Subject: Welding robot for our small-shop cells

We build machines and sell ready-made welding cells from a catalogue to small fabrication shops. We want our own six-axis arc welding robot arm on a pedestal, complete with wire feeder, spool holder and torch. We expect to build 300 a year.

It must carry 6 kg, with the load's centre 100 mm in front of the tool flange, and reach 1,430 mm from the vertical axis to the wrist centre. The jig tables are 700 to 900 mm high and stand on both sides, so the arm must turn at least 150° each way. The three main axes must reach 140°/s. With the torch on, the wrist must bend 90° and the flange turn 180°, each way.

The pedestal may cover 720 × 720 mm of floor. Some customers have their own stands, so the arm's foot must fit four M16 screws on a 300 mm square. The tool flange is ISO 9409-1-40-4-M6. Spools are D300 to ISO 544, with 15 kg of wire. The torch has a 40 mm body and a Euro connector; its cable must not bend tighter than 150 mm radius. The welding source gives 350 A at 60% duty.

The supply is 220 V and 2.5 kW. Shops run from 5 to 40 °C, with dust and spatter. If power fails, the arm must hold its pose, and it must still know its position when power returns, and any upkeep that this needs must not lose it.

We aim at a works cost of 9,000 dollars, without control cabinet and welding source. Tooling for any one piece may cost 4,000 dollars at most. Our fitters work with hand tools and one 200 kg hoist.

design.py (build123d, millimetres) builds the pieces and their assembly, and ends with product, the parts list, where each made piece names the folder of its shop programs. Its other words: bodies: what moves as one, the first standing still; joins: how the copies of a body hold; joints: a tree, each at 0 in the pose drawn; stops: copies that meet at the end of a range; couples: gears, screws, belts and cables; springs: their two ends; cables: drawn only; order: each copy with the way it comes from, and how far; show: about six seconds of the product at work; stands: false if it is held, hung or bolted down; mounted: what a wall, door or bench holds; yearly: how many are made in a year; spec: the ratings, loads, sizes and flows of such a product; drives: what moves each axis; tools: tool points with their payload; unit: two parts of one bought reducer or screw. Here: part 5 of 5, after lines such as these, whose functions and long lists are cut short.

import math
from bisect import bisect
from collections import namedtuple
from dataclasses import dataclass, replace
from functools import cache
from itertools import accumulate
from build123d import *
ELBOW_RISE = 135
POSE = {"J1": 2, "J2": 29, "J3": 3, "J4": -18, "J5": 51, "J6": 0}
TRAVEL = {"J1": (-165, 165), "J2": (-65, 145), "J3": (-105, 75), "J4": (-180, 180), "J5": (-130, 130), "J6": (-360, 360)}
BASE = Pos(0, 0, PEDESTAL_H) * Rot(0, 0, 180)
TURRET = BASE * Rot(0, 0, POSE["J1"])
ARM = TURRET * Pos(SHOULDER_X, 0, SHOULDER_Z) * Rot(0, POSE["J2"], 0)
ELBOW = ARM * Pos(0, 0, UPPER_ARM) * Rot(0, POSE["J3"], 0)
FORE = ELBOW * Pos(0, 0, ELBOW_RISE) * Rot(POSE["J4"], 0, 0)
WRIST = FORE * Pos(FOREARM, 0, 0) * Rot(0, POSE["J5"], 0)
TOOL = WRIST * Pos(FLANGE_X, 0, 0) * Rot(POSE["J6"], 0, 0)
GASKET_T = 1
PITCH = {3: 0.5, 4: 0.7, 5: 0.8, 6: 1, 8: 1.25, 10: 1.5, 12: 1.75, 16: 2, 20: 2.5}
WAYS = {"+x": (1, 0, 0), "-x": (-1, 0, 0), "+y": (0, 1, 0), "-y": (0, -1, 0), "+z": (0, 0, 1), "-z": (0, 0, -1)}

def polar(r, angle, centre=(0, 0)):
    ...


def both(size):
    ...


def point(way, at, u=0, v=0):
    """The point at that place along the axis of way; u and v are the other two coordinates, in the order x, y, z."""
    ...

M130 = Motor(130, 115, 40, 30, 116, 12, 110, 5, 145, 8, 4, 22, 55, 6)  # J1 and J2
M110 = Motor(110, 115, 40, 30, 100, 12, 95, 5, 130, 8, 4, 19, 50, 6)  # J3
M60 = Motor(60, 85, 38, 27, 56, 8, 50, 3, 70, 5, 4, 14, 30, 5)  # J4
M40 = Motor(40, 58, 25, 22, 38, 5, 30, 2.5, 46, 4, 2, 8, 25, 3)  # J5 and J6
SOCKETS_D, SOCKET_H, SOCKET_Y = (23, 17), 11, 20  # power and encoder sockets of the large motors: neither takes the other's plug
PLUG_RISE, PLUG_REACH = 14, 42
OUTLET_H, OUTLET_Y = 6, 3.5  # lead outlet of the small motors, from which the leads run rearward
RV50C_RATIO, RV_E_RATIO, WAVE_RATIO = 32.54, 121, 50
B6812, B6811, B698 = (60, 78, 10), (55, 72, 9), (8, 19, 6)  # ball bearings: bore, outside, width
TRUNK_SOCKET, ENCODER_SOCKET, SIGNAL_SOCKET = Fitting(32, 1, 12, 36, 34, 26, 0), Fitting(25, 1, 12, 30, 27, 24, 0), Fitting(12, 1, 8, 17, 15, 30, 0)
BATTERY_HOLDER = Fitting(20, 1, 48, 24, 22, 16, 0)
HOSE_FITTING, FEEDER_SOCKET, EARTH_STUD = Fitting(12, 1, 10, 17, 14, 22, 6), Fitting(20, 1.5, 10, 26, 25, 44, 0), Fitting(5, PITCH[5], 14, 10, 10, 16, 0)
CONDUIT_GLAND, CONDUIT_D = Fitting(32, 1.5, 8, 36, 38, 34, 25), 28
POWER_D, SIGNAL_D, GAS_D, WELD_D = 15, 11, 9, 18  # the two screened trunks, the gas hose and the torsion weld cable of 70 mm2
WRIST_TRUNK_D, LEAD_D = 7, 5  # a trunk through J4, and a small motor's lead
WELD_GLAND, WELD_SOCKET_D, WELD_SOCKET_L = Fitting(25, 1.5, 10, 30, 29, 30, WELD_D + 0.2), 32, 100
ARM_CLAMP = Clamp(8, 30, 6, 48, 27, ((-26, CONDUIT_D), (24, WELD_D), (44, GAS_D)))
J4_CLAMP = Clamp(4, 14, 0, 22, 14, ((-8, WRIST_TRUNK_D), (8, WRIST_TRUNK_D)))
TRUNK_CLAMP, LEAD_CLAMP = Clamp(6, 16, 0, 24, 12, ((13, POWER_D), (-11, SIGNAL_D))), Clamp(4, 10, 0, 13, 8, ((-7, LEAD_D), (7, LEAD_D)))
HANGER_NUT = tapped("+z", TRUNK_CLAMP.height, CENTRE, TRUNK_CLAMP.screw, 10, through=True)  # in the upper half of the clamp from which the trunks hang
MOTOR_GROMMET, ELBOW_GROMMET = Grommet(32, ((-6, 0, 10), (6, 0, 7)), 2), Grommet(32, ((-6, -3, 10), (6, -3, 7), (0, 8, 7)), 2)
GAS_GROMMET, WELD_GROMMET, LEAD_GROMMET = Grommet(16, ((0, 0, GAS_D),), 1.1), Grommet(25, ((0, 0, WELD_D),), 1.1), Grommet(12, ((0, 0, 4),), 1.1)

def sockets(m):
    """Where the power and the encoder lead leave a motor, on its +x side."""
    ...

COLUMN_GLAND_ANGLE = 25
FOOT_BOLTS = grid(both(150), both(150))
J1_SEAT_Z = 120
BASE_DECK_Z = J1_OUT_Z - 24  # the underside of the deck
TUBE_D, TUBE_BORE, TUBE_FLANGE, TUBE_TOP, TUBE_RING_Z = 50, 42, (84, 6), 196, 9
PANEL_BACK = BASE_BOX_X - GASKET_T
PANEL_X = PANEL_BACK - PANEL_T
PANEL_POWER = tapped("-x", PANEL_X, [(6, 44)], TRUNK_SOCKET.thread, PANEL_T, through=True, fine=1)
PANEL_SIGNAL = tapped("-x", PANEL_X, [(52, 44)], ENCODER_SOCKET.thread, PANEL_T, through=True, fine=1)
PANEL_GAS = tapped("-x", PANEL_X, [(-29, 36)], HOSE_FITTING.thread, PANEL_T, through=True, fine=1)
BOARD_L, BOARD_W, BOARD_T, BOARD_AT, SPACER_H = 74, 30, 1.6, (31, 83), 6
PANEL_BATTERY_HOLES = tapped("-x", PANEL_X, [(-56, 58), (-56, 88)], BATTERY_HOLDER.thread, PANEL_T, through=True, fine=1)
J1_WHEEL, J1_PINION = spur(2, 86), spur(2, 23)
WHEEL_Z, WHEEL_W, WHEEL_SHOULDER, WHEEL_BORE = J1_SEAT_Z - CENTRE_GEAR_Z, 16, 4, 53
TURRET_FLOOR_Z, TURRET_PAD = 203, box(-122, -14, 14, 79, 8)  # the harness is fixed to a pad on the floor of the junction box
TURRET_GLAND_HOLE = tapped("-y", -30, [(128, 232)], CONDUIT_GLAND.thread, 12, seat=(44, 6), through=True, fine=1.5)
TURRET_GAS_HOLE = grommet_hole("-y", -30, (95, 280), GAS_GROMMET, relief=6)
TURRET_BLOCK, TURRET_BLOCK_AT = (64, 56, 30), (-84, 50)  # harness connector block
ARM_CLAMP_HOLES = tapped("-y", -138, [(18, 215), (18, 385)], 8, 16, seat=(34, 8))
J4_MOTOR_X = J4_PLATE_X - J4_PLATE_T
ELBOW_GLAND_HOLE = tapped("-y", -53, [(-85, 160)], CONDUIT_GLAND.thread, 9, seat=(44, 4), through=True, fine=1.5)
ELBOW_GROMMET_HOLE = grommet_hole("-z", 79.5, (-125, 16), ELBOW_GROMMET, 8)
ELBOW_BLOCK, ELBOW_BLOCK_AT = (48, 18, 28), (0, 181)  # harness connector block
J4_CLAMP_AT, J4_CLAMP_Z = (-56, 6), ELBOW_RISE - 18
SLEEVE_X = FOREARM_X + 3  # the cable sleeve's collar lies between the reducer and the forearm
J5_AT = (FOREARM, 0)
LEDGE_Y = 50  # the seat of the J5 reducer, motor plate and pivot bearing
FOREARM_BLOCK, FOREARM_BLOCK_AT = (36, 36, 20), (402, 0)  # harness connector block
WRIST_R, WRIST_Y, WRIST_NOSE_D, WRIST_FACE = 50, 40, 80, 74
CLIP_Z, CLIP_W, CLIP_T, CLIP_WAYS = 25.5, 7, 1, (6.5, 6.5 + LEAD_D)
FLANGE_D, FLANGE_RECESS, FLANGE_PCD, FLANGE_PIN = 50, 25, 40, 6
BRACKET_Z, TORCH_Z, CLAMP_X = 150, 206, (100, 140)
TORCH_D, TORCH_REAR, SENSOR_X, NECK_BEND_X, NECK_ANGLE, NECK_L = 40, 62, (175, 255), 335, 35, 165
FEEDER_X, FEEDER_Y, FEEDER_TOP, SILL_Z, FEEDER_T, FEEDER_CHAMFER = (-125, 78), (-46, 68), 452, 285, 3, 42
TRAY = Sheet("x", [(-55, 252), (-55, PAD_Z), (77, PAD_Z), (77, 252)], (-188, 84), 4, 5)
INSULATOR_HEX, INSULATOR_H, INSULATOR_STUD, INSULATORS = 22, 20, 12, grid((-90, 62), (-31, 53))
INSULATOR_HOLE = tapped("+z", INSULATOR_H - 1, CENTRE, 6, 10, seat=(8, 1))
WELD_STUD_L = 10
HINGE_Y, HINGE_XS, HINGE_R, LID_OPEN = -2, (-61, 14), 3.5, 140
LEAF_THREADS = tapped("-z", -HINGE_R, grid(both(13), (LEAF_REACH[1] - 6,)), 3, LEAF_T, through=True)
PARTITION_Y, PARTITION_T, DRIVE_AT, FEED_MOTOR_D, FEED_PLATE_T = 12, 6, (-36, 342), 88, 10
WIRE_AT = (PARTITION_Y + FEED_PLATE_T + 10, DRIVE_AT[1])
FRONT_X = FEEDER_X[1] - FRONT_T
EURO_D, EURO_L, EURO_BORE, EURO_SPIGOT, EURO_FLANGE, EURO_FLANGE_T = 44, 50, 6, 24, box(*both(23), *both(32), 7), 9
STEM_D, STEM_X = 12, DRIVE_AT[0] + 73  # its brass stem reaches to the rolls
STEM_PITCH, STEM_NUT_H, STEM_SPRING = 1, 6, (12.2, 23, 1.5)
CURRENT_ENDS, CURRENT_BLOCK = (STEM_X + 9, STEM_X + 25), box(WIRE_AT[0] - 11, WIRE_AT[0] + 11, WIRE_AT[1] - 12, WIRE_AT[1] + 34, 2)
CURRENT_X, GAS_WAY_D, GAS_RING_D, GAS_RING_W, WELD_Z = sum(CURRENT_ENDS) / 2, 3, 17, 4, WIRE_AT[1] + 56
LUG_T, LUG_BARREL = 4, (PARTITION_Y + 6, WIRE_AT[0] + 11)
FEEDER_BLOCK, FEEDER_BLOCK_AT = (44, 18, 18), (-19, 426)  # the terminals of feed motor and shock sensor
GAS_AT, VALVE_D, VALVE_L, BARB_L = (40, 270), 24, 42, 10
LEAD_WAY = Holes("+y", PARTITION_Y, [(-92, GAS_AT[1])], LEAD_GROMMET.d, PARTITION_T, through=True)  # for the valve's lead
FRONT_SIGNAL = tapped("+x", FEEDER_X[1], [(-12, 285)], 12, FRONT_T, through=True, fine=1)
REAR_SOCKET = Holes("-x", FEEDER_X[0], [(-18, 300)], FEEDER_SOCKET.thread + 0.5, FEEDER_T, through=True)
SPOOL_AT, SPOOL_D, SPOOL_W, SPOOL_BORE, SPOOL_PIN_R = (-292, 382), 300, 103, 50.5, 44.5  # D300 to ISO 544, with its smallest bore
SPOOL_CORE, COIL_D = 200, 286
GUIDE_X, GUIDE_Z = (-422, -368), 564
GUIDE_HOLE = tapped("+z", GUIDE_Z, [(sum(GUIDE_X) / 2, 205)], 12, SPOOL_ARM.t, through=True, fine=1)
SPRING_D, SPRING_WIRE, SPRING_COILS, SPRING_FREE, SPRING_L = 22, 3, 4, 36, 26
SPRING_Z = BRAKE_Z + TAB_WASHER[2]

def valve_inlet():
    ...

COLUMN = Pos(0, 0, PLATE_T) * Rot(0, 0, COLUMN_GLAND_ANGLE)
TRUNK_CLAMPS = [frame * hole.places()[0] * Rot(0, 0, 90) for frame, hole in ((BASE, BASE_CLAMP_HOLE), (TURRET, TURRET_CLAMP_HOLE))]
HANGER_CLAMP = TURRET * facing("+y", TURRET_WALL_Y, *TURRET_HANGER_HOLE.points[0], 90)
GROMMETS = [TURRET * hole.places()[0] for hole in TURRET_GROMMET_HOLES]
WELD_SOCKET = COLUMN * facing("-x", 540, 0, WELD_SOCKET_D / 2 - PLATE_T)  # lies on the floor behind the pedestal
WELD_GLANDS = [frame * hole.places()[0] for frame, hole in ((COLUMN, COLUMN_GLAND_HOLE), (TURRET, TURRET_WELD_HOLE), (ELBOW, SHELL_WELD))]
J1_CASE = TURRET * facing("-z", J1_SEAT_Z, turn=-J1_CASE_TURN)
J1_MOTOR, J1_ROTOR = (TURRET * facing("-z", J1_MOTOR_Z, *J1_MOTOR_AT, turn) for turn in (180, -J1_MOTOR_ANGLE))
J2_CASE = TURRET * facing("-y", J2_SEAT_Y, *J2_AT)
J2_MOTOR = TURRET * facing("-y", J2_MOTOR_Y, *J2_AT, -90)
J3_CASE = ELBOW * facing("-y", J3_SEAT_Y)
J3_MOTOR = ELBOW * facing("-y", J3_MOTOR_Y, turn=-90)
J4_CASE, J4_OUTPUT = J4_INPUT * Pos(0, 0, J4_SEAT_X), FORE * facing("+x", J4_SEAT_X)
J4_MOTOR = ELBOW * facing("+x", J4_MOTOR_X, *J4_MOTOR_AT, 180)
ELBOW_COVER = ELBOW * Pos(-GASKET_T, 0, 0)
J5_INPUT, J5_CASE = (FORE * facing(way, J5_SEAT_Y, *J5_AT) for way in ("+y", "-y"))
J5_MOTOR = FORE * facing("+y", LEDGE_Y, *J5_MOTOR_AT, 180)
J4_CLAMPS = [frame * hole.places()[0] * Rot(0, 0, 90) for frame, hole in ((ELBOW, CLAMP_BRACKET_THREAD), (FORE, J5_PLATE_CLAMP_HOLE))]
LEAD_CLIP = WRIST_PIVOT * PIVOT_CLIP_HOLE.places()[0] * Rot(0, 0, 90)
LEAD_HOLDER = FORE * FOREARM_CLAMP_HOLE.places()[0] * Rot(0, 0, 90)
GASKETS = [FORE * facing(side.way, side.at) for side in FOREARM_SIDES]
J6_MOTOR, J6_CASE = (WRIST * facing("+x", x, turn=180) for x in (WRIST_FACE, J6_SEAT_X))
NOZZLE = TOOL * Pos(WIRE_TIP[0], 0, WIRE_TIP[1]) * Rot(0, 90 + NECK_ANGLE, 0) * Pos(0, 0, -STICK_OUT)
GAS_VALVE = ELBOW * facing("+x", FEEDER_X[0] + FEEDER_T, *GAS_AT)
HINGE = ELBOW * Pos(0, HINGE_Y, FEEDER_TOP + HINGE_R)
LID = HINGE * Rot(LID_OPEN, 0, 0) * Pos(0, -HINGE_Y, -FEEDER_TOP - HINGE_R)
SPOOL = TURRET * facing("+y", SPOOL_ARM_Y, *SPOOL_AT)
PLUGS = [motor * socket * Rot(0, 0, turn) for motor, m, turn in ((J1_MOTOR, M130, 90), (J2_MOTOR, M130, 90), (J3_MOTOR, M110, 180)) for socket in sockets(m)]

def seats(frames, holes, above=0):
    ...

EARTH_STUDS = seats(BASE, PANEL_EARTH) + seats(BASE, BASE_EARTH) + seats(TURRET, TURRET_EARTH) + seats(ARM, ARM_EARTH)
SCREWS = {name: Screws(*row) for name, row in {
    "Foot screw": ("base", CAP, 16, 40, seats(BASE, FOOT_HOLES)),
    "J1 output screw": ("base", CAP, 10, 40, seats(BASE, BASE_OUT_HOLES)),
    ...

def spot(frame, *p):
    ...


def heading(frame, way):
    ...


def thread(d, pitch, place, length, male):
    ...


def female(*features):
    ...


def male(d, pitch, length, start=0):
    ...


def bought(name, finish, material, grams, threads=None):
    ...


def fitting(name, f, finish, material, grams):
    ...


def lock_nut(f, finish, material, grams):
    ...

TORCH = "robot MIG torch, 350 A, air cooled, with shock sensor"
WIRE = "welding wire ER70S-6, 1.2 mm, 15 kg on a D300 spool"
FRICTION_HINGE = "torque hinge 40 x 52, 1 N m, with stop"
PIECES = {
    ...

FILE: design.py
    "Signal socket": fitting("keyed panel socket M12 x 1 with plug, 4 poles, 4 A", SIGNAL_SOCKET, "nickel", "brass", 25),
    "Feeder socket": fitting("keyed M23 panel socket with plug, thread M20 x 1.5, 6 poles, 20 A", FEEDER_SOCKET, "nickel", "zinc", 90),
    "Feeder socket nut": lock_nut(FEEDER_SOCKET, "nickel", "brass", 11),
    "Torch socket": bought("Euro torch connector in an insulating four-screw flange, 350 A", "black plastic", "brass", 280, male(STEM_D, STEM_PITCH, 11, STEM_X + 11 - FEEDER_X[1])),
    "Gas fitting": fitting("bulkhead gas hose coupling M12 x 1", HOSE_FITTING, "brass", "brass", 25),
    "Liner fitting": fitting("insulating wire conduit coupling M12 x 1", HOSE_FITTING, "black plastic", "PA6", 6),
    "Conduit gland": fitting("conduit gland M32 x 1.5", CONDUIT_GLAND, "black plastic", "PA6", 25),
    **{name: bought(f"sealing grommet for a {g.d} mm hole, for " + " and ".join(f"{d} mm" for *_, d in g.ways), "black rubber", "rubber NBR", grams)
       for name, g, grams in (("Grommet", MOTOR_GROMMET, 8), ("Elbow grommet", ELBOW_GROMMET, 8), ("Gas grommet", GAS_GROMMET, 2), ("Weld grommet", WELD_GROMMET, 3),
                              ("Lead grommet", LEAD_GROMMET, 1))},
    "Tube bush": bought("ribbed cable bush for a 42 mm hole", "black rubber", "TPU", 4),
    "Lead clip": bought("one-sided fixing clip for two 5 mm leads, plastic coated", "black plastic", "steel", 1.6),
    "Harness clamp": bought("three-way clamp for conduit, cable and hose, 28, 18 and 9 mm", "black plastic", "PP", 100),
    "Trunk clamp": bought("two-way cable clamp, 15 and 11 mm", "black plastic", "PP", 12),
    "Trunk hanger clamp": bought("two-way cable clamp, 15 and 11 mm, with a brass insert M6", "black plastic", "PP", 14, female(HANGER_NUT)),
    "Lead clamp": bought("two-way cable clamp, 5 mm", "black plastic", "PP", 3),
    "Wrist trunk clamp": bought("two-way cable clamp, 7 mm", "black plastic", "PP", 7),
    "Feeder insulator": bought("hexagon stand-off insulator 22 x 20, M6", "black plastic", "bakelite", 22, male(6, PITCH[6], INSULATOR_STUD) + female(INSULATOR_HOLE)),
    "Insulator nut": {"bought": "ISO7040 M6"},
    "Weld stud": bought("weld stud ISO 13918 PT M6 x 10, AlMg3", "aluminium", "aluminium", 1, male(6, PITCH[6], WELD_STUD_L - 1, -1)),
    "Gas valve": bought("miniature solenoid gas valve, 2/2 normally closed, 24 V 4 W, M12 x 1", "black plastic", "brass", 70, female(valve_inlet())),
    "Feed drive": bought("four-roll wire feed drive on insulating bushes, with gear motor 24 V 80 W, for 0.8 to 1.2 mm wire", "aluminium", "aluminium", 2400),
    "Hinge fixed leaf": bought(FRICTION_HINGE, "blackened steel", "steel", 32),
    "Hinge moving leaf": bought(FRICTION_HINGE, "blackened steel", "steel", 14, female(LEAF_THREADS)),
    "Lid pull": bought("snap-in flush pull 22 x 46", "black plastic", "PP", 5),
    "Wire spool": bought(WIRE, "black plastic", "PS", 700),
    "Welding wire": bought(WIRE, "copper", "steel", 15000),
    "Torch body": bought(TORCH, "black plastic", "PA6", 350),
    "Shock sensor": bought(TORCH, "aluminium", "aluminium", 550),
    "Swan neck": bought(TORCH, "stainless steel", "brass", 165),
    "Gas nozzle": bought(TORCH, "copper", "copper", 90),
    "Contact tip": bought(TORCH, "copper", "copper", 12),
}
for m in (M130, M110):
    for part, d, place in zip(("brake", "encoder"), SOCKETS_D, sockets(m)):
        PIECES[f"Motor {m.side} {part}"]["threads"] = [thread(d, 1, place, 8, True)]


def copies(names):
    """Reads "Turret, Grommet 1-2, Side cover-2": a plain name is the only copy of a piece, or all screws of a set."""
    found = []
    for name in names.split(", "):
        stem, _, last = name.rpartition("-")
        piece, _, first = stem.rpartition(" ")
        if name in PIECES:
            found += [f"{name}-{k + 1}" for k in range(len(SCREWS[name].places) if name in SCREWS else 1)]
        else:
            found += [name] if stem in PIECES else [f"{piece}-{k}" for k in range(int(first), int(last) + 1)]
    return found


def motor(m, k, parts="stator brake encoder"):
    return ", ".join(f"Motor {m.side} {part}-{k}" for part in parts.split())


def whole_motor(m, k):
    return motor(m, k, "stator rotor brake encoder")


TORCH_PARTS = "Torch body, Shock sensor, Swan neck, Gas nozzle, Contact tip"
BODIES = {body: copies(", ".join([names, *(name for name, row in SCREWS.items() if row.body == body)])) for body, names in {
    "base": "Floor plate, Base",
    "turret": f"Turret, J1 reducer case, J1 O-ring, J1 motor O-ring, J1 lip seal, J1 wheel bearing outer ring, {motor(M130, 1)}, {motor(M130, 2)}, Motor plug 1-2, Encoder plug 1-2, "
              "Turret lid, Lid gasket, Turret connector block, Trunk clamp-2, Trunk hanger clamp, Hatch cover, Hatch gasket, Grease plug 1-2, Conduit gland-1, Grommet 1-2, Gas grommet, Earth stud-3, "
              "Weld gland-2, Eye bolt, J2 reducer case, J2 O-ring, J2 lip seal, Spool arm, Liner fitting-1, Spool spindle, Brake washer, Brake spring, Spring washer, Brake nut",
    "upper arm": "Upper arm, J2 reducer carrier, J3 reducer carrier, Arm O-ring 1-2, Hub cap, Grease outlet plug 1-2, Stop pin 2-3, Stop buffer-2, J3 stop buffer, Harness clamp 1-2, Earth stud-4",
    "elbow": f"Elbow housing, J3 reducer case, J3 O-ring, J3 lip seal, Grease plug-3, {motor(M110, 1)}, Motor plug-3, Encoder plug-3, Elbow cover, Elbow gasket, Conduit gland-2, Elbow grommet, "
             f"J4 motor plate, Clamp bracket, Wrist trunk clamp-1, Elbow connector block, {motor(M60, 1)}, J4 belt, J4 circular spline, Feeder tray, Feeder insulator 1-4, Insulator nut 1-4, Weld stud 1-4, Feeder shell, "
             "Feeder front, Feeder back, Feeder partition, Service cover, Feeder connector block, Lead grommet, Feed drive, Gas valve, Torch socket, Current block, Weld lug, Weld grommet, "
             "Stem washer, Stem nut, Weld gland-3, Weld gland nut, Signal socket, Feeder socket, Feeder socket nut, Liner fitting-2, Gas fitting-2, Hinge fixed leaf 1-2",
    "forearm": f"Forearm, J4 flexspline, Cable sleeve, Side gasket 1-2, Side cover 1-2, J5 motor plate, Forearm connector block, {motor(M40, 1)}, J5 belt, Bearing cap, J5 lip seal, "
               "J5 shaft bearing outer ring 1-2, Wrist circular spline-1, Wrist seat O-ring-1, Pivot bearing outer ring, Wrist trunk clamp-2, Lead clamp",
    "wrist": "Wrist housing, Wrist flexspline-1, Wrist output O-ring-1, Wrist dowel, Wrist pivot, Pivot bearing inner ring, Pivot snap ring, Lead clip, "
             f"J6 adapter, {motor(M40, 2)}, J6 motor O-ring, Wrist circular spline-2, Wrist seat O-ring-2",
    "flange": f"Tool flange, Wrist flexspline-2, Wrist output O-ring-2, J6 output dowel, Flange dowel, Centring ring, Torch bracket, Clamp dowel, Clamp diamond pin, Torch clamp, Torch dowel, {TORCH_PARTS}",
    "J1 input": "J1 centre gear, J1 wheel, J1 wheel bearing inner ring",
    "J1 rotor": "Motor 130 rotor-1, J1 pinion, Pinion washer",
    "J2 rotor": "Motor 130 rotor-2, J2 input gear",
    "J3 rotor": "Motor 110 rotor, J3 input gear",
    "J4 input": "J4 wave generator, J4 pulley",
    "J4 rotor": "Motor 60 rotor, J4 motor pulley",
    "J5 input": "J5 shaft, J5 key 1-2, J5 pulley, J5 pulley washer, J5 shaft bearing inner ring 1-2, J5 spacer 1-2, Wrist wave generator-1",
    "J5 rotor": "Motor 40 rotor-1, J5 motor pulley",
    "J6 rotor": "Motor 40 rotor-2, Wrist wave generator-2",
    "feeder lid": "Feeder lid, Lid cheek 1-2, Lid pull, Hinge moving leaf 1-2",
    "spool": "Spool hub, Drive pin sleeve, Wire spool, Welding wire, Spool nut",
}.items()}


def hinge(name, on, moves, frame, way, **more):
    travel = {"range": [end - POSE[name] for end in TRAVEL[name]]} if name in TRAVEL else {}
    return {"name": name, "type": "hinge", "on": on, "moves": moves, "at": spot(frame, 0, 0, 0), "axis": heading(frame, way), **travel, **more}


def join(kind, host, names):
    return [[name, *copies(host), kind] for name in copies(names)]


def put(names, frame, way, travel):
    return {"put": [names] if names.startswith("@") else copies(names), "from": heading(frame, way), "travel": travel}


def route(name, frame, *moves):
    """Puts a piece in round a corner; the moves lead from its place outward."""
    return {"put": copies(name), "path": [[round(c, 2) for c in (frame * Pos(move)).position - frame.position] for move in moves]}


def drive(name, travel=60):
    return put(name, SCREWS[name].places[0], "+z", SCREWS[name].length + travel)


def group(name, first, steps, frame, way, travel):
    """Builds a group aside on its first pieces, then puts it in."""
    return [{"group": name, "steps": [{"put": copies(first)}, *steps]}, put("@" + name, frame, way, travel)]


def sealed(k, parts, frame, steps=()):
    """A cycloidal reducer gets its O-ring and goes into its seat."""
    return [*group(f"J{k} reducer", parts, [{"put": copies(f"J{k} O-ring"), "in_place": "threaded"}, *steps], frame, "+z", 150), drive(f"J{k} case screw")]


def wave_unit(k, frame, way):
    """A wrist reducer gets its two O-rings and goes on to its shaft."""
    case = (J5_CASE, J6_CASE)[k - 1]
    return group(f"wrist gear {k}", f"Wrist circular spline-{k}, Wrist flexspline-{k}, Wrist wave generator-{k}",
                 [put(f"Wrist seat O-ring-{k}", case, "-z", 10), put(f"Wrist output O-ring-{k}", case, "+z", 10)], frame, way, 40)


def j5_bearing(k, way):
    return put(f"J5 shaft bearing inner ring-{k}, J5 shaft bearing outer ring-{k}", J5_INPUT, way, 20)


# The harness is drawn in, the belts are set and the reducers greased before each cover goes on; these steps aren't listed
WRIST_STEPS = [
    put("Cable sleeve", FORE, "-x", 40), put("J4 circular spline, J4 flexspline, J4 wave generator", FORE, "-x", 170), drive("J4 ring screw"), drive("J4 output screw", 530),
    put("Pivot bearing inner ring, Pivot bearing outer ring", FORE, "-y", 50),
    *group("wrist housing", "Wrist housing", [put("Wrist dowel", WRIST, "+y", 30)], FORE, "+x", 160),
    *group("J5 reducer", "J5 shaft", [
        *group("bearing cap", "Bearing cap", [j5_bearing(1, "-z"), put("J5 lip seal", J5_INPUT, "-z", 20), put("J5 spacer-1", J5_INPUT, "+z", 20), j5_bearing(2, "+z")], J5_INPUT, "+z", 35),
        put("J5 spacer-2", J5_INPUT, "+z", 20), put("J5 key 1-2", J5_INPUT, "+x", 45),
        *wave_unit(1, J5_INPUT, "-z"), drive("J5 generator screw with thread lock"),
        put("J5 pulley", J5_INPUT, "+z", 20), put("J5 pulley washer", J5_INPUT, "+z", 10), drive("J5 pulley screw with thread lock")], FORE, "+y", 60),
    drive("J5 case screw"), drive("J5 output screw with thread lock", 100),
    *group("J6 drive", whole_motor(M40, 2), [
        put("J6 motor O-ring", J6_MOTOR, "+z", 40), put("J6 adapter", J6_MOTOR, "+z", 40), drive("J6 motor screw with thread lock", 120),
        *wave_unit(2, J6_MOTOR, "+z"), drive("J6 generator screw with thread lock")], WRIST, "+x", 140),
    drive("J6 case screw"), *group("tool flange", "Tool flange", [put("J6 output dowel", TOOL, "-x", 20)], TOOL, "+x", 20), drive("Flange screw with thread lock"),
    put("Wrist pivot", FORE, "-y", 50), drive("Pivot screw with thread lock"), put("Pivot snap ring", FORE, "-y", 30),
    put("Lead clip", LEAD_CLIP, "+x", 30), drive("Lead clip screw with thread lock"),
    *group("J5 motor", whole_motor(M40, 1), [
        put("J5 motor plate", FORE, "+y", 40), drive("J5 motor screw", 120), put("Forearm connector block", FORE, "-y", 120), drive("Forearm block screw"),
        put("Wrist trunk clamp-2", FORE, "-y", 120), drive("Forearm clamp screw with thread lock", 120),
        put("J5 motor pulley", FORE, "+y", 30), drive("J5 set screw with thread lock", 20)], FORE, "+y", 140),
    {"put": copies("J5 belt"), "in_place": "threaded"}, drive("J5 plate screw"), put("Lead clamp", FORE, "-y", 20), drive("Lead clamp screw with thread lock"),
    *(step for k, place in enumerate(GASKETS, 1) for step in (put(f"Side gasket-{k}", place, "+z", 30), put(f"Side cover-{k}", place, "+z", 30))),
    drive("Belt cover screw with thread lock"), drive("Cable cover screw with thread lock"),
]
ELBOW_STEPS = [
    *sealed(3, "J3 reducer case, J3 reducer carrier, J3 input gear", J3_CASE),
    put("J3 lip seal, Grease plug-3", ELBOW, "+y", 130), put(whole_motor(M110, 1), ELBOW, "+y", 170), drive("J3 motor screw", 190),
    *group("forearm", "Forearm", WRIST_STEPS, ELBOW, "+x", 100), drive("J4 case screw", 100),
    put("J4 pulley", ELBOW, "-x", 100), drive("J4 pulley screw with thread lock"),
    *group("J4 motor", whole_motor(M60, 1), [
        put("J4 motor plate", ELBOW, "+x", 40), drive("J4 motor screw", 160), put("Elbow connector block", ELBOW, "-x", 170), drive("Elbow block screw"),
        put("J4 motor pulley", ELBOW, "+x", 30), drive("J4 set screw with thread lock", 50), {"put": copies("J4 belt"), "in_place": "threaded"}], ELBOW, "-x", 130),
    drive("J4 plate screw", 160), put("Clamp bracket", ELBOW, "-x", 170), drive("Clamp bracket screw", 160),
    put("Wrist trunk clamp-1", ELBOW, "+z", 110), drive("Elbow clamp screw with thread lock", 80), put("Elbow gasket", ELBOW, "-x", 140),
    *group("elbow cover", "Elbow cover", [put("Conduit gland-2", ELBOW, "-y", 20), put("Elbow grommet", ELBOW, "-z", 20)], ELBOW, "-x", 140), drive("Elbow cover screw", 150),
]
ROBOT_STEPS = [
    put("J1 lip seal", TURRET, "-z", 80),
    *sealed(1, "J1 reducer case, J1 reducer carrier, J1 centre gear", J1_CASE, [
        put("J1 wheel", TURRET, "+z", 20), drive("J1 wheel screw"), put("J1 wheel bearing inner ring, J1 wheel bearing outer ring", TURRET, "+z", 20)]),
    *group("base", "Base", [put("J1 output O-ring", BASE, "+z", 80), put("Grease outlet plug-3, Earth stud-2", BASE, "-y", 90)], BASE, "-z", 90), drive("J1 output screw"),
    *group("cable tube", "Cable tube", [{"put": copies("Tube O-ring"), "in_place": "threaded"}], BASE, "-z", 210), drive("Tube screw"),
    put("Tube bush-1", BASE, "-z", 60), put("Trunk clamp-1", BASE, "-z", 50), drive("Base clamp screw with thread lock"),
    put("Tube bush-2, Trunk clamp-2, Turret connector block", TURRET, "+z", 130), drive("Turret clamp screw with thread lock", 80), drive("Turret block screw", 80),
    route("Trunk hanger clamp", TURRET, (0, 30, 0), (-110, 0, 0), (0, 0, 100)), drive("Hanger clamp screw with thread lock"),
    put("Stop buffer-1", BASE, "+z", 40), put("Stop pin-1", BASE, "+z", 70), drive("J1 buffer screw"), put("J1 motor O-ring", TURRET, "+z", 130),
    *group("J1 motor", whole_motor(M130, 1), [put("J1 pinion", TURRET, "-z", 50), put("Pinion washer", TURRET, "-z", 20), drive("J1 pinion screw with thread lock")], TURRET, "+z", 200),
    drive("J1 motor screw", 190), put("Grease plug-1", TURRET, "-y", 20),
    put("Weld gland-2", TURRET, "-y", 160), put("Conduit gland-1, Grommet-1, Gas grommet, Earth stud-3", TURRET, "-y", 160), put("Grommet-2", TURRET, "+y", 120), put("Eye bolt", TURRET, "+z", 40),
    *sealed(2, "J2 reducer case, J2 reducer carrier, J2 input gear", J2_CASE),
    put("J2 lip seal", TURRET, "+y", 160), put("Grease plug-2", TURRET, "+y", 160), put(whole_motor(M130, 2), TURRET, "+y", 200), drive("J2 motor screw", 190),
    *group("upper arm", "Upper arm", [
        put("Arm O-ring 1-2, Stop buffer-2, J3 stop buffer", ARM, "+y", 30), put("Stop pin 2-3", ARM, "+y", 70), drive("Arm buffer screw"),
        put("Harness clamp 1-2, Earth stud-4", ARM, "-y", 20), drive("Harness clamp screw with thread lock")], ARM, "-y", 130),
    drive("J2 output screw"), drive("J2 input screw with thread lock", 100), put("Grease outlet plug-1", ARM, "-y", 70), put("Hub cap", ARM, "-y", 20), drive("Hub cap screw"),
    *group("elbow", "Elbow housing", ELBOW_STEPS, ARM, "+y", 150), drive("J3 output screw"), drive("J3 input screw with thread lock", 100), put("Grease outlet plug-2", ARM, "-y", 40),
    *(put(f"Motor plug-{k}, Encoder plug-{k}", place, "+z", 15) for k, place in enumerate(PLUGS[::2], 1)),
    put("Lid gasket", TURRET, "+z", 100), put("Turret lid", TURRET, "+z", 100), drive("Turret lid screw"),
    put("Hatch gasket", TURRET, "+x", 40), put("Hatch cover", TURRET, "+x", 40), drive("Hatch screw"), put("Panel gasket", BASE, "-x", 20),
    *group("connector panel", "Connector panel", [
        put("Trunk socket, Encoder socket, Gas fitting-1, Earth stud-1, Encoder battery 1-2", BASE, "-x", 60),
        put("Board spacer 1-4", BASE, "+x", 50), put("Battery board", BASE, "+x", 50), drive("Board screw")], BASE, "-x", 60), drive("Panel screw"),
]
FEEDER_STEPS = [
    put("Feeder partition", ELBOW, "+x", 220), put("Feeder front", ELBOW, "+x", 20), put("Feeder back", ELBOW, "-x", 20),
    put("Weld stud 1-4", ELBOW, "-z", 20), put("Feeder insulator 1-4", ELBOW, "-z", 20),
    put("Torch socket, Signal socket", ELBOW, "+x", 60), drive("Torch socket screw with thread lock"),
    put("Liner fitting-2, Feeder socket, Gas fitting-2", ELBOW, "-x", 20), route("Feeder socket nut", ELBOW, (40, 0, 0), (0, -60, 0)), put("Weld gland-3", ELBOW, "-y", 20),
    route("Weld gland nut", ELBOW, (0, 12, 0), (-80, 0, 0), (0, -40, 0)), route("Feeder connector block", ELBOW, (-80, 0, 0), (0, 0, -30), (0, -70, 0)), drive("Feeder block screw"),
    route("Lead grommet", ELBOW, (0, 20, 0), (0, 0, 30), (0, 60, 0)), route("Gas valve", ELBOW, (8, 0, 0), (0, 0, 30), (0, 60, 0)), put("Weld grommet", ELBOW, "+y", 70),
    *(route(name, ELBOW, (-30, 0, 0), (0, 60, 0)) for name in ("Current block", "Stem washer", "Stem nut")),
]
ORDER = [
    {"put": copies("Floor plate")}, put("Column", BASE, "+z", 60), put("Gusset 1-4", BASE, "+z", 520),
    *group("pedestal head", "Top plate", [put("Head collar", BASE, "-z", 20)], BASE, "+z", 20), put("Foot dowel, Foot diamond pin", BASE, "+z", 20),
    put("Weld gland-1", COLUMN, "+x", 40), put("Weld socket", BASE, "+z", 40),
    put("Anchor stud 1-4", BASE, "+z", 60), put("Anchor washer 1-4", BASE, "+z", 40), put("Anchor nut 1-4", BASE, "+z", 40),
    *group("robot", "Turret", ROBOT_STEPS, BASE, "+z", 50),
    *(route(f"Foot screw-{k}", BASE, (0, 0, 60), (2 * x, 2 * y, 0)) for k, (x, y) in enumerate(FOOT_BOLTS, 1)),
    put("Feeder tray", ELBOW, "+z", 30), drive("Tray screw with thread lock"), *group("feeder", "Feeder shell", FEEDER_STEPS, ELBOW, "+z", 50),
    *(route(f"Insulator nut-{k}", ELBOW, (0, 0, TRAY.t - INSULATOR_STUD - 0.3), (0, math.copysign(150, y), 0)) for k, (_, y) in enumerate(INSULATORS, 1)),
    put("Feed drive", ELBOW, "+y", 120), drive("Feed drive screw"), put("Weld lug", ELBOW, "+y", 60), drive("Lug screw"),
    put("Service cover", ELBOW, "-y", 20), drive("Service cover screw"),
    put("Hinge fixed leaf 1-2, Hinge moving leaf 1-2", ELBOW, "+z", 20), drive("Hinge screw with thread lock"),
    *group("feeder lid", "Feeder lid", [put("Lid cheek-1", LID, "-x", 20), put("Lid cheek-2", LID, "+x", 20), put("Lid pull", LID, "+y", 20)], LID, "-z", 30), drive("Feeder lid screw with thread lock"),
    *group("spool arm", "Spool arm", [
        put("Spool spindle", SPOOL, "+z", 20), drive("Spindle screw with thread lock"), put("Liner fitting-1", TURRET, "+z", 20)], TURRET, "+y", 60), drive("Spool arm screw"),
    *group("spool hub", "Spool hub", [put("Drive pin sleeve", SPOOL, "+z", 140), drive("Spool drive screw", 140)], SPOOL, "+z", 140),
    *(put(names, SPOOL, "+z", 140) for names in ("Brake washer", "Brake spring", "Spring washer", "Brake nut", "Wire spool, Welding wire", "Spool nut")),
    *group("torch mount", "Torch bracket", [
        put("Centring ring, Flange dowel", TOOL, "-x", 20), put("Clamp dowel, Clamp diamond pin", TOOL, "+z", 20),
        put("Torch clamp", TOOL, "+z", 20), drive("Torch clamp screw"), put("Torch dowel", TOOL, "+x", 20)], TOOL, "+x", 30), drive("Bracket screw"),
    put(TORCH_PARTS, TOOL, "+x", 100), drive("Pinch screw"),
]

LINKS = {"base": BASE, "turret": TURRET, "upper arm": ARM, "elbow": ELBOW, "forearm": FORE, "wrist": WRIST, "flange": TOOL}
BEND, BEND_STEP = 3.1, 18  # the least radius of a cable, in diameters, and the degrees between its points on a bend
TUBE_LINES = (3, -11), (-9, 8), (-11, -7), (7, 7)  # where power trunk, signal trunk, gas hose and weld cable lie in the cable tube
TWIST_R, DROP_Z = 60, -460  # the radius of the trunks' bends where J1 twists them, and the bottom of their loop in the pedestal
WELD_DIP_R = 3.5 * WELD_D  # where the weld cable dips under that loop
# The conduit's free loops, 650 long over J2 and 740 over J3, keep its least radius where the axes fold furthest. Their points, by link
J2_LOOP = {"turret": ((120, -135, 230), (120, -240, 240), (135, -300, 300), (165, -310, 390)), "upper arm": ((-15, -265, 40), (-5, -185, 135))}
J3_LOOP = {"upper arm": ((0, -195, 480), (35, -310, 565)), "elbow": ((35, -360, 70), (-25, -345, 160), (-80, -255, 190), (-85, -145, 170))}
COIL_R, COIL_TURN, COIL_X = 32, (90, 1350), (225, 285)  # the trunks' coil in the forearm
DRUM_R = (B6811[0] + LEAD_D) / 2
LOOP_X = 412 + DRUM_R * math.radians(POSE["J5"]) / 2  # the centre of the rolling loop of the J6 leads
# The ways of the cables inside the links: the straight from the start to the first corner, the corners between, and the straight from the last one to the finish.
# A pair is for power and signal
RUNS = {
    "trunks in the pedestal": ((72, (-130, -3, DROP_Z), TWIST_R), (74, (-144, 21, DROP_Z), TWIST_R)),
    "trunks over the tube": ((TWIST_R, 1), (TWIST_R, 8)),
    "trunks in the neck": ((5, (216, -10, 251), (211, 118, 218), 30), (13, (124, 6, 253), (200, 6, 248), (195, 98, 218), 25)),
    "battery leads": ((11, (-202, -31, 66), 15), (10, (-198, -29, 87), 17)),
    "panel leads": (15, 15),
    "earth in the turret": (14, (-43, 10, 219), (-6, 24, 214), (40, 32, 212), 20),
    "arm trunks in the turret": ((77, (31, 46, 237), 53), (55, (35, 76, 236), 65)),
    "arm trunks in the elbow": ((30, (-92, 3, 96), (-171, -10, 86), (-167, -31, 183), 27), (28, (-71, -9, 91), (-160, -18, 104), (-158, -42, 180), 12)),
    "J1 leads outside": ((28, 60), (49, 20)),
    "J1 leads inside": ((12, (-120, 35, 268), 23), (11, (-110, 36, 266), 21)),
    "J2 leads outside": ((10, 10), (15, 15)),
    "J2 leads inside": ((34, (187, 28, 252), (139, 80, 265), (95, 78, 286), (0, 29, 287), 41), (23, (201, 32, 262), (150, 92, 270), (95, 90, 288), (0, 40, 288), 52)),
    "J3 leads": ((76, 76), (72, 18)),
    "J4 leads": ((15, (-106, 25, 151), (-48, 36, 152), 15), (21, (-113, 25, 155), (-47, 48, 154), 17)),
    "J4 trunks in the elbow": (55, 25),
    "J4 trunks into the coil": ((11, (203, 19, 9), 24), (8, (180, 15, 10), 26)),
    "J4 trunks out of the coil": ((12, (314, 28, -17), 16), (13, (297, 24, -18), 15)),
    "J5 leads": (18, 54),
    "J6 leads in the pivot": ((13, (-16, -52, -5), (-20, -64, -12), 11), (9, (-13, -59, -3), (-20, -68, -8), 15)),
    "J6 leads in the forearm": ((25, (562, -66, 25), (436, -66, 5), 66), (16, (554, -65, 18), (436, -67, -1), 66)),
    "weld cable on the floor": (25, 100),
    "weld cable in the column": (27, (-75, -35, -500), 558),
    "weld cable in the turret": (51, 159),
    "gas hose in the base": (30, (-120, -30, 26), (-71, -29, 20), 38),
    "gas hose in the turret": (89, 50),
    "gas hose between the clamps": (20, (132, -165, 300), 20),
    "feeder lead": (13, (-77, 28, 129), 17),
    "valve lead": (6, (-91, -18, 278), 11),
    "feeder supply": (18, 128),
    "sensor lead": (36, 24),
}


def cable(d, *runs, finish="black rubber"):
    """Each run is a link and points in its frame; a fourth item is the heading there."""
    through = [[body, spot(LINKS[body], *p[:3]), *(heading(LINKS[body], way) for way in p[3:])] for body, *points in runs for p in points]
    return {"d": d, "finish": finish, "through": through[:1] + [q for p, q in zip(through, through[1:]) if math.dist(p[1], q[1]) > 0.2]}

def bent(d, start, finish, run, radius=None):
    """From one point to another along straights, whose corners a cable of that diameter rounds on its least radius, or on the one given."""
    out, *between, back = run
    (a, u), (b, v) = ((Vector(p[:3]), Vector(WAYS.get(p[3], p[3]))) for p in (start, finish))
    corners = [a, a + u * out, *map(Vector, between), b - v * back, b]
    ways, r, points = [(q - p).normalized() for p, q in zip(corners, corners[1:])], radius or BEND * d, [start]
    for corner, u, v in zip(corners[1:], ways, ways[1:]):
        turn, inward = u.get_angle(v), (v - u * u.dot(v)).normalized()
        centre, steps = corner - u * r * math.tan(math.radians(turn / 2)) + inward * r, math.ceil(turn / BEND_STEP)
        for c, s in (polar(1, turn * k / steps) for k in range(steps + 1)):
            points.append((*(centre + (u * s - inward * c) * r), tuple(u * c + inward * s)))
    return [*points, finish]


def wound(axis, centre, r, angles, along):
    """Round an axis from the first angle up to the second, while it advances between two places along the axis."""
    turn, advance = angles[1] - angles[0], along[1] - along[0]
    steps, slope = math.ceil(turn / BEND_STEP), advance / (r * math.radians(turn))
    places = [(along[0] + advance * k / steps, angles[0] + turn * k / steps) for k in range(steps + 1)]
    return [(*point(axis, at, *polar(r, angle, centre)), tuple(Vector(point(axis, slope, *polar(1, angle + 90))).normalized())) for at, angle in places]


def end(body, frame, way, *p):
    """A point of a frame, as a point of that link."""
    return *(LINKS[body].inverse() * frame * Pos(p)).position, way


def in_grommet(body, frame, grommet, k, way, outward=False):
    """Both ends of one way of a grommet."""
    return [end(body, frame, way, *grommet.ways[k][:2], z) for z in ((-7, 4) if outward else (4, -7))]


def in_clamp(body, frame, clamp, k, way, side=1):
    """Both ends of one way of a clamp."""
    return [end(body, frame, way, clamp.ways[k][0], side * y, clamp.way_z) for y in both(clamp.width / 2 + 1)]


def from_panel(holes, f):
    return PANEL_X + f.reach, *holes.points[0], "+x"


def in_gland(body, frame, f, way):
    """The inner and the outer end of a gland."""
    return [end(body, frame, way, 0, 0, z) for z in (-f.reach, f.length)]


def in_tube(k):
    """Where a line enters and leaves the cable tube."""
    return [(*TUBE_LINES[k], z, "+z") for z in (BASE_DECK_Z + 12, TUBE_TOP)]


def j1_trunk(k, holes, f):
    """From its socket and the base's clamp in a free loop down the pedestal, and up the axis of J1 to the hanger clamp: this length takes the twist.
    From there it lies still, round the turret's neck to the connector block."""
    d, held = TRUNK_CLAMP.ways[k][1], in_clamp("base", TRUNK_CLAMPS[0], TRUNK_CLAMP, k, "+x", -1)
    hung, back = in_clamp("turret", HANGER_CLAMP, TRUNK_CLAMP, k, "+x", -1), in_clamp("turret", TRUNK_CLAMPS[1], TRUNK_CLAMP, k, "-x")
    low, high = ((*TUBE_LINES[k], z, "+z") for z in (DROP_Z + TWIST_R, hung[0][2] - TWIST_R))
    return cable(d, ("base", from_panel(holes, f), held[0], *bent(d, held[1], low, RUNS["trunks in the pedestal"][k], TWIST_R)),
                 ("turret", *bent(d, high, hung[0], RUNS["trunks over the tube"][k], TWIST_R), *bent(d, hung[1], back[0], RUNS["trunks in the neck"][k]),
                  back[1], (TURRET_BLOCK_AT[0] + TURRET_BLOCK[0] / 2, *back[1][1:])))


def on_turret_block(x, y, way):
    return TURRET_BLOCK_AT[0] + x, TURRET_BLOCK_AT[1] + y, TURRET_FLOOR_Z + TURRET_BLOCK[2], way


def on_elbow_block(y, z, way):
    return J4_MOTOR_X - ELBOW_BLOCK[2], y, ELBOW_BLOCK_AT[1] + z, way


def under_elbow_block(x, y, way):
    return x, y, ELBOW_BLOCK_AT[1] - ELBOW_BLOCK[1] / 2, way


def on_feeder_block(y):
    return FRONT_X - FEEDER_BLOCK[2], FEEDER_BLOCK_AT[0] + y, FEEDER_BLOCK_AT[1], "+x"


def up_the_arm(way, aside=0):
    """Through one way of both harness clamps."""
    return [(x + ARM_CLAMP.ways[way][0] + aside, ARM_CLAMP_HOLES.at - ARM_CLAMP.way_z, z + side, "+z") for x, z in ARM_CLAMP_HOLES.points for side in both(ARM_CLAMP.width / 2)]


def conduit(aside=0):
    (x, z), (u, v) = TURRET_GLAND_HOLE.points[0], ELBOW_GLAND_HOLE.points[0]
    j2, j3 = ({link: [(p[0] + aside, *p[1:]) for p in points] for link, points in loop.items()} for loop in (J2_LOOP, J3_LOOP))
    return [("turret", (x + aside, TURRET_GLAND_HOLE.at - CONDUIT_GLAND.length, z, "-y"), *j2["turret"]),
            ("upper arm", *j2["upper arm"], *up_the_arm(0, aside), *j3["upper arm"]),
            ("elbow", *j3["elbow"], (u - GASKET_T + aside, ELBOW_GLAND_HOLE.at - CONDUIT_GLAND.length, v, "+y"))]


def arm_trunk(k, d, aside):
    """From the turret's block through the conduit to the elbow's; its loop there lets the cover be drawn off."""
    (x, z), (u, v) = TURRET_GLAND_HOLE.points[0], ELBOW_GLAND_HOLE.points[0]
    leaves, enters = (x + aside, TURRET_GLAND_HOLE.at + CONDUIT_GLAND.reach, z, "-y"), (u - GASKET_T + aside, ELBOW_GLAND_HOLE.at + CONDUIT_GLAND.reach, v, "+y")
    return cable(d, ("turret", *bent(d, on_turret_block(22, 1 + 14 * k, "+z"), leaves, RUNS["arm trunks in the turret"][k])), *conduit(aside),
                 ("elbow", *bent(d, enters, on_elbow_block(-8 - 11 * k, 0, "+x"), RUNS["arm trunks in the elbow"][k])))


def plug_end(body, k, way):
    return end(body, PLUGS[k], way, PLUG_REACH, 0, PLUG_RISE)


def outlet(body, frame, m, k, way):
    return end(body, frame * sockets(m)[k], way, 0, 0, 0)


def j4_trunk(k):
    """Through J4, with a clamp at each end. The 1.1 m between them end in a coil of 3.5 turns, which J4 opens to a radius of 37 and closes to 28."""
    d, s = WRIST_TRUNK_D, 2 * k - 1
    rear, front = in_clamp("elbow", J4_CLAMPS[0], J4_CLAMP, k, "+x", -1), in_clamp("forearm", J4_CLAMPS[1], J4_CLAMP, k, "+x", -1)
    coil = wound("+x", (0, 0), COIL_R, COIL_TURN, [x - 4 * s for x in COIL_X])
    return cable(d, ("elbow", *bent(d, on_elbow_block(J4_CLAMP_AT[1] + 4 * s, 0, "-x"), rear[0], RUNS["J4 trunks in the elbow"]), rear[1], (0, 4 * s, ELBOW_RISE, "+x")),
                 ("forearm", *bent(d, (SLEEVE_X + 4, 4 * s, 0, "+x"), coil[0], RUNS["J4 trunks into the coil"][k]), *coil,
                  *bent(d, coil[-1], front[0], RUNS["J4 trunks out of the coil"][k]), front[1], (FOREARM_BLOCK_AT[0] - FOREARM_BLOCK[0] / 2, *front[1][1:])))


def on_forearm_block(x, z):
    return FOREARM_BLOCK_AT[0] + x, LEDGE_Y - FOREARM_BLOCK[2], z, "+y"


def j6_lead(k):
    """From the motor to the clip on the pivot, round the pivot, and in a rolling loop under the cover to a clamp. J5 winds up 136 mm of it, and twists none."""
    z, y = (2 * k - 1) * OUTLET_Y, [-WRIST_Y - CLIP_Z - CLIP_WAYS[k]] * 2
    clip, held = wound("+y", (0, 0), DRUM_R, (-100, -80), y), in_clamp("forearm", LEAD_HOLDER, LEAD_CLAMP, k, "+x", -1)
    r = (DRUM_R - held[0][2]) / 2
    return cable(LEAD_D, ("wrist", *bent(LEAD_D, outlet("wrist", J6_MOTOR, M40, k, "-x"), clip[0], RUNS["J6 leads in the pivot"][k]), clip[1]),
                 ("forearm", *wound("+y", J5_AT, DRUM_R, (-80 - POSE["J5"], 90), y), *wound("+y", (LOOP_X, DRUM_R - r), r, (90, 270), y), held[0],
                  *bent(LEAD_D, held[1], on_forearm_block(-10, -z), RUNS["J6 leads in the forearm"][k])))


def motor_leads(k, d):
    """The power (k = 0) or encoder (k = 1) leads of the six motors, and the trunk that carries those of J5 and J6 through J4."""
    s = 2 * k - 1
    j1, j2 = (in_grommet("turret", place, MOTOR_GROMMET, k, way) for place, way in zip(GROMMETS, ("+y", "-y")))
    j3 = in_grommet("elbow", *seats(ELBOW_COVER, ELBOW_GROMMET_HOLE), ELBOW_GROMMET, k, "+z")
    return [
        cable(d, ("turret", *bent(d, plug_end("turret", k, "-z"), j1[0], RUNS["J1 leads outside"][k]),
                  *bent(d, j1[1], on_turret_block(-20 + 6 * s, 16, "-z"), RUNS["J1 leads inside"][k]))),
        cable(d, ("turret", *bent(d, plug_end("turret", 2 + k, "-y"), j2[0], RUNS["J2 leads outside"][k]),
                  *bent(d, j2[1], on_turret_block(11, -17 + 6 * s, "-z"), RUNS["J2 leads inside"][k]))),
        cable(d, ("elbow", plug_end("elbow", 4 + k, "-x"), (-126 + 10 * s, 100, -45), j3[0], *bent(d, j3[1], on_elbow_block(19, -4.5 * s, "+x"), RUNS["J3 leads"][k]))),
        cable(LEAD_D, ("elbow", *bent(LEAD_D, outlet("elbow", J4_MOTOR, M60, k, "-x"), under_elbow_block(-16 + 4 * s, 20, "+z"), RUNS["J4 leads"][k]))),
        j4_trunk(k),
        cable(LEAD_D, ("forearm", *bent(LEAD_D, outlet("forearm", J5_MOTOR, M40, k, "-y"), on_forearm_block(10, OUTLET_Y * s), RUNS["J5 leads"]))),
        j6_lead(k),
    ]


def weld_cable():
    """From its socket into the column, under the trunks' loop, up the axis of J1 and along the arm to the lug. 1.1 m between the glands of column and turret take the twist of J1."""
    inward, (low, high) = (*polar(1, COLUMN_GLAND_ANGLE), 0), in_tube(3)
    column, turret, feeder = (in_gland(body, place, WELD_GLAND, way) for body, place, way in zip(("base", "turret", "elbow"), WELD_GLANDS, (inward, "-y", "+y")))
    return cable(WELD_D, ("base", *bent(WELD_D, end("base", WELD_SOCKET, inward, 0, 0, WELD_SOCKET_L), column[1], RUNS["weld cable on the floor"]),
                          *bent(WELD_D, column[0], low, RUNS["weld cable in the column"], WELD_DIP_R)),
                 ("turret", *bent(WELD_D, high, turret[0], RUNS["weld cable in the turret"]), turret[1], (143, -175, 273), (180, -265, 320), (240, -262, 410)),
                 ("upper arm", (36, -200, 105), *up_the_arm(1), (20, -200, 560)), ("elbow", (40, -200, 260), (51, -160, 366), feeder[1], (CURRENT_X, LUG_BARREL[0], WELD_Z, "+y")))


def gas_hose():
    """From the panel through J1, and beside the weld cable through both harness clamps to the feeder."""
    (low, high), held = in_tube(2), up_the_arm(2)
    wall = in_grommet("turret", *seats(TURRET, TURRET_GAS_HOLE), GAS_GROMMET, 0, "-y", True)
    return cable(GAS_D, ("base", *bent(GAS_D, from_panel(PANEL_GAS, HOSE_FITTING), low, RUNS["gas hose in the base"])),
                 ("turret", *bent(GAS_D, high, wall[0], RUNS["gas hose in the turret"]), wall[1], (110, -110, 288), (150, -165, 330), (185, -190, 400)),
                 ("upper arm", (52, -190, 100), held[0], *bent(GAS_D, held[1], held[2], RUNS["gas hose between the clamps"]), held[3], (55, -222, 560)),
                 ("elbow", (-30, -228, 190), (-140, -110, 262), (-192, -5, 268), (FEEDER_X[0] - HOSE_FITTING.length, *GAS_AT, "+x")))


def feeder_lead():
    """From the elbow's block through the cover to the feeder's socket."""
    d, wall = ELBOW_GROMMET.ways[2][2], in_grommet("elbow", *seats(ELBOW_COVER, ELBOW_GROMMET_HOLE), ELBOW_GROMMET, 2, "-z", True)
    return cable(d, ("elbow", *bent(d, under_elbow_block(-29, 20, "-z"), wall[0], RUNS["feeder lead"]), wall[1], (-185, -50, 35), (-235, -75, 150), (-225, -45, 270),
                     (FEEDER_X[0] - FEEDER_SOCKET.length, *REAR_SOCKET.points[0], "+x")))


def behind_feeder_socket(z):
    return FEEDER_X[0] + FEEDER_SOCKET.reach, REAR_SOCKET.points[0][0], REAR_SOCKET.points[0][1] + z, "+x"


def earth(*runs):
    return cable(4, *runs, finish="green plastic")


def stud_end(body, k, way, inside=False):
    return end(body, EARTH_STUDS[k], way, 0, 0, -EARTH_STUD.reach if inside else EARTH_STUD.length)


# Rails, from the control cabinet and the welding source:
#   motor power, 3 x 220 V from six drives: J1 and J2 6 A (18 A peak), J3 3 A (9 A), J4 2.6 A (8 A), J5 and J6 1 A (3 A); trunk socket, power trunk, connector blocks, power leads
#   brakes, 24 V 3 A from the cabinet's brake relays, in the same trunk and leads; the cabinet's stop circuit drops them and the drives together
#   encoders, 5 V 1 A and serial data from the drives, with 3.6 V from the battery board; encoder socket, signal trunk, connector blocks, encoder leads
#   feed motor, 24 V 4 A (12 A peak) from the welding source; two 13 A poles each way in trunk socket and connector blocks, power trunk, feeder lead, feeder socket
#   gas valve, 24 V 0.2 A, switched by the welding source; signal trunk, feeder lead, feeder socket
#   shock sensor, a 24 V loop of the stop circuit; signal trunk, feeder lead, feeder socket, signal socket, torch cable
#   weld current, 350 A at 32 V and 60 % duty; the source's lead plugs into the weld socket at the pedestal's foot, and from there 70 mm2 run through J1 and along the arm
#     to the lug on the current block, then torch socket, torch cable, contact tip, arc, and back by the work's clamp
#   shielding gas; its own hose from the panel to the gas valve, on to the current block, then the torch cable
#   protective earth; from the trunk socket to the studs of base and panel, by a core of the trunk to those of turret and upper arm, and by a core in each power lead
#     to its motor, whose bare flange earths the casting that carries it. The cabinet holds the fuses.
BOARD_X, TRUNK_BACK = PANEL_BACK + SPACER_H + BOARD_T, PANEL_X + TRUNK_SOCKET.reach
CABLES = [
    j1_trunk(0, PANEL_POWER, TRUNK_SOCKET), j1_trunk(1, PANEL_SIGNAL, ENCODER_SOCKET),
    *(cable(3, ("base", *bent(3, (PANEL_X + BATTERY_HOLDER.reach, y, z, "+x"), (BOARD_X, BOARD_AT[0] - 22, 66 + z / 4, "-x"), run)))
      for (y, z), run in zip(PANEL_BATTERY_HOLES.points, RUNS["battery leads"])),
    cable(4, ("base", *bent(4, (BOARD_X, BOARD_AT[0] + 20, BOARD_AT[1], "+x"), (TRUNK_BACK, 52, 53, "-x"), RUNS["panel leads"]))),
    earth(("base", (TRUNK_BACK, -6, 48, "+x"), (-222, -30, 49), (-215, -56, 43, "-y"), stud_end("base", 1, "-y", True))),
    earth(("base", *bent(4, stud_end("base", 0, "+x", True), (TRUNK_BACK, -2, 55, "-x"), RUNS["panel leads"]))),
    earth(("turret", *bent(4, (TURRET_BLOCK_AT[0] + 20, TURRET_BLOCK_AT[1] - TURRET_BLOCK[1] / 2, 222, "-y"), stud_end("turret", 2, "-y", True), RUNS["earth in the turret"]))),
    earth(("turret", stud_end("turret", 2, "-y"), (85, -190, 262), (96, -222, 370, "+z")), ("upper arm", (12, -226, 80), (16, -190, 156), stud_end("upper arm", 3, "+y"))),
    arm_trunk(0, 12, -5.5), arm_trunk(1, 10, 6), cable(CONDUIT_D, *conduit()),
    *motor_leads(0, 10), *motor_leads(1, 7), weld_cable(), gas_hose(),
    cable(6, ("elbow", end("elbow", GAS_VALVE, "+x", 0, 0, VALVE_L + BARB_L), (CURRENT_X - 35, *GAS_AT, "+x"), (CURRENT_X, WIRE_AT[0], 305, "+z"),
              (CURRENT_X, WIRE_AT[0], CURRENT_BLOCK[0][1] - BARB_L, "+z"))),
    cable(4, ("elbow", *bent(4, behind_feeder_socket(-4), (LEAD_WAY.points[0][0], PARTITION_Y - PARTITION_T, GAS_AT[1], "+y"), RUNS["valve lead"]),
              (LEAD_WAY.points[0][0], GAS_AT[0] - VALVE_D / 2, GAS_AT[1], "+y"))),
    cable(6, ("elbow", *bent(6, behind_feeder_socket(3), on_feeder_block(-13), RUNS["feeder supply"]))),
    cable(5, ("elbow", (DRIVE_AT[0], -19, DRIVE_AT[1] + FEED_MOTOR_D / 2, "+z"), (0, -19, FEEDER_BLOCK_AT[1], "+x"), on_feeder_block(0))),
    cable(5, ("elbow", *bent(5, (FEEDER_X[1] - SIGNAL_SOCKET.reach, *FRONT_SIGNAL.points[0], "-x"), on_feeder_block(13), RUNS["sensor lead"]))),
    feeder_lead(),
    cable(6, ("elbow", (FEEDER_X[1] + SIGNAL_SOCKET.length, *FRONT_SIGNAL.points[0], "+x"), (145, 2, 272), (168, 25, 292), (165, WIRE_AT[0], WIRE_AT[1] - 20, "+z"))),
    cable(36, ("elbow", (FEEDER_X[1] + EURO_L, *WIRE_AT, "+x"), (274, 30, 350), (435, 30, 411), (567, 30, 472), (690, 30, 478), (785, 28, 375)),
          ("flange", (TORCH_REAR - 60, 0, TORCH_Z, "+x"), (TORCH_REAR, 0, TORCH_Z, "+x"))),
    # The wire conduit is 1.95 m long; its fittings are 1.58 m apart at most, with J2 at 110 and J3 at 30 degrees.
    cable(10, ("turret", (*GUIDE_HOLE.points[0], GUIDE_Z + HOSE_FITTING.length, "+z"), (-325, 255, 795), (-85, 355, 865), (275, 485, 865), (520, 500, 870), (595, 450, 905)),
          ("elbow", (-35, 285, 85), (-190, 135, 200), (-228, 52, 315), (FEEDER_X[0] - HOSE_FITTING.length, *WIRE_AT, "+x"))),
    cable(1.2, ("turret", (SPOOL_AT[0] - COIL_D / 2, 190, SPOOL_AT[1], "+z"), (*GUIDE_HOLE.points[0], GUIDE_Z - HOSE_FITTING.reach, "+z")), finish="copper"),
]

# J1 to J6 along a straight seam of 700 mm, on which the torch turns by 60 degrees; afterwards the arm swings to the station behind it.
SEAM = [(20, 18, -28, 2, 24, 45), (11, 6, -9, 0, 10, 25), (0, 0, 0, 0, 0, 0), (-12, -1, 1, 6, -6, -30), (-24, 5, -7, 16, -7, -63)]


def move(angles, seconds, **more):
    return {"move": dict(zip(POSE, angles), **more), "seconds": seconds}


product = {
    "name": "Six-axis arc welding robot arm",
    "yearly": 300,
    "pieces": PIECES,
    "bodies": BODIES,
    "joins": [
        *join("weld", "Floor plate", "Column, Gusset 1-4"), *join("weld", "Column", "Head collar, Gusset 1-4"), *join("weld", "Head collar", "Top plate"),
        *join("weld", "Feeder shell", "Feeder front, Feeder back, Feeder partition, Weld stud 1-4"), *join("weld", "Feeder front", "Feeder partition"),
        *join("weld", "Feeder lid", "Lid cheek 1-2"),
        *join("press", "Top plate", "Foot dowel, Foot diamond pin"), *join("press", "Cable tube", "Tube bush 1-2"),
        *join("press", "Turret", "J1 lip seal, J2 lip seal, Grommet 1-2, Gas grommet"), *join("press", "J1 wheel", "J1 wheel bearing inner ring"),
        *join("press", "Elbow housing", "J3 lip seal"), *join("press", "Elbow cover", "Elbow grommet"), *join("press", "Feeder partition", "Lead grommet, Weld grommet"),
        *join("press", "Bearing cap", "J5 shaft bearing outer ring 1-2, J5 lip seal"),
        *join("press", "Forearm", "Pivot bearing outer ring"), *join("press", "Wrist housing", "Wrist dowel"), *join("press", "Tool flange", "J6 output dowel"),
        *join("press", "Torch bracket", "Flange dowel, Centring ring, Clamp dowel, Clamp diamond pin"), *join("press", "Torch clamp", "Torch dowel"),
        *join("clamp", "Torch clamp", "Torch body"), *join("snap", "Feeder lid", "Lid pull"), *join("snap", "Wrist pivot", "Pivot snap ring"),
    ],
    # The ranges of the six axes are the controller's. J1 to J3 meet their buffers 2 to 3 degrees further on; J4 to J6 have no stop.
    "joints": [
        hinge("J1", "base", "turret", TURRET * Pos(0, 0, J1_SEAT_Z), "+z"),
        hinge("J2", "turret", "upper arm", ARM, "+y"),
        hinge("J3", "upper arm", "elbow", ELBOW, "+y"),
        hinge("J4", "elbow", "forearm", J4_OUTPUT, "+z"),
        hinge("J5", "forearm", "wrist", WRIST, "+y"),  # the bare arm's range; with the torch on, the controller keeps to 105 degrees on the bracket's side
        hinge("J6", "wrist", "flange", TOOL, "+x"),  # the bare arm's range; with the torch cable on, the controller keeps to 200 degrees each way
        hinge("J1 input", "turret", "J1 input", TURRET * Pos(0, 0, WHEEL_Z), "+z"),
        hinge("J1 rotor", "turret", "J1 rotor", J1_MOTOR, "-z"),
        hinge("J2 rotor", "turret", "J2 rotor", J2_MOTOR, "-z"),
        hinge("J3 rotor", "elbow", "J3 rotor", J3_MOTOR, "-z"),
        hinge("J4 input", "elbow", "J4 input", J4_CASE, "+z"),
        hinge("J4 rotor", "elbow", "J4 rotor", J4_MOTOR, "+z"),
        hinge("J5 input", "forearm", "J5 input", J5_INPUT, "+z"),
        hinge("J5 rotor", "forearm", "J5 rotor", J5_MOTOR, "+z"),
        hinge("J6 rotor", "wrist", "J6 rotor", J6_MOTOR, "+z"),
        hinge("feeder lid", "elbow", "feeder lid", HINGE, "+x", range=[-LID_OPEN, 0], holds_by=copies("Hinge fixed leaf-1, Hinge moving leaf-1")),
        hinge("spool", "turret", "spool", SPOOL, "+z", holds_by=copies("Brake washer, Spool hub")),
    ],
    "stops": [
        {"joint": "feeder lid", "at": 0, "between": copies("Hinge fixed leaf-1, Hinge moving leaf-1")},
        {"joint": "feeder lid", "at": -LID_OPEN, "between": copies("Feeder lid, Feeder front")},
    ],
    "springs": [{"copy": "Brake spring-1", "from": ["turret", spot(SPOOL, 0, 0, SPRING_Z)], "to": ["turret", spot(SPOOL, 0, 0, SPRING_Z + SPRING_L)]}],
    "couples": [
        {"follows": "J1 input", "drive": "J1", "ratio": -RV50C_RATIO, "between": copies("J1 centre gear, J1 reducer carrier"), "unit": True},
        {"follows": "J1 rotor", "drive": "J1 input", "ratio": -J1_WHEEL.teeth / J1_PINION.teeth, "between": copies("J1 pinion, J1 wheel")},
        {"follows": "J2 rotor", "drive": "J2", "ratio": RV_E_RATIO, "between": copies("J2 input gear, J2 reducer carrier"), "unit": True},
        {"follows": "J3 rotor", "drive": "J3", "ratio": -RV_E_RATIO, "between": copies("J3 input gear, J3 reducer carrier"), "unit": True},
        {"follows": "J4 input", "drive": "J4", "ratio": -WAVE_RATIO, "between": copies("J4 wave generator, J4 flexspline"), "unit": True},
        {"follows": "J4 rotor", "drive": "J4 input", "between": copies("J4 motor pulley, J4 pulley"), "belt": "J4 belt-1"},
        {"follows": "J5 input", "drive": "J5", "ratio": -WAVE_RATIO, "between": copies("Wrist wave generator-1, Wrist flexspline-1"), "unit": True},
        {"follows": "J5 rotor", "drive": "J5 input", "between": copies("J5 motor pulley, J5 pulley"), "belt": "J5 belt-1"},
        {"follows": "J6 rotor", "drive": "J6", "ratio": -WAVE_RATIO, "between": copies("Wrist wave generator-2, Wrist flexspline-2"), "unit": True},
    ],
    "drives": [{"joint": joint, "by": copies(motor(m, k, "stator rotor")), "rated": rated, "peak": peak, "speed": speed, "brake": True} for joint, m, k, rated, peak, speed in (
        ("J1", M130, 1, 490, 1225, 165), ("J2", M130, 2, 580, 1650, 160), ("J3", M110, 1, 167, 412, 170), ("J4", M60, 1, 70, 200, 330), ("J5", M40, 1, 16, 34, 360), ("J6", M40, 2, 11, 33, 550))],
    "tools": [{"on": "Tool flange-1", "at": spot(TOOL, 0, 0, 0), "payload_kg": 6}],
    "cables": CABLES,
    "order": ORDER,
    "show": [
        move((20, 18, -45, 3, 40, 40), 0.6), move(SEAM[0], 0.4),
        *(move(angles, 0.6, spool=45 * k) | {"steady": True} for k, angles in enumerate(SEAM[1:], 1)),
        move((-24, 3, -37, 16, 24, -64), 0.4), move((145, -25, 0, 0, 30, 0), 1.3), move((0, 0, 0, 0, 0, 0), 1.2),
    ],
    "stands": False,
    "mounted": copies("Floor plate, Anchor stud 1-4"),
    "spec": {
        "grams": 280000,
        "volts": 220,
        "watts": 2500,
        "mates": [["Base-1", "holes 300"], ["Tool flange-1", f"PCD {FLANGE_PCD}"]],
        # The gas comes from the connector panel through hoses and the gas valve; only its way through the torch is listed
        "flows": [{"of": "shielding gas", "bar": 0.5, "in": spot(TOOL, TORCH_REAR + 3, 0, TORCH_Z), "out": spot(NOZZLE, 5, 0, -3), "bore": 2}],
    },
}
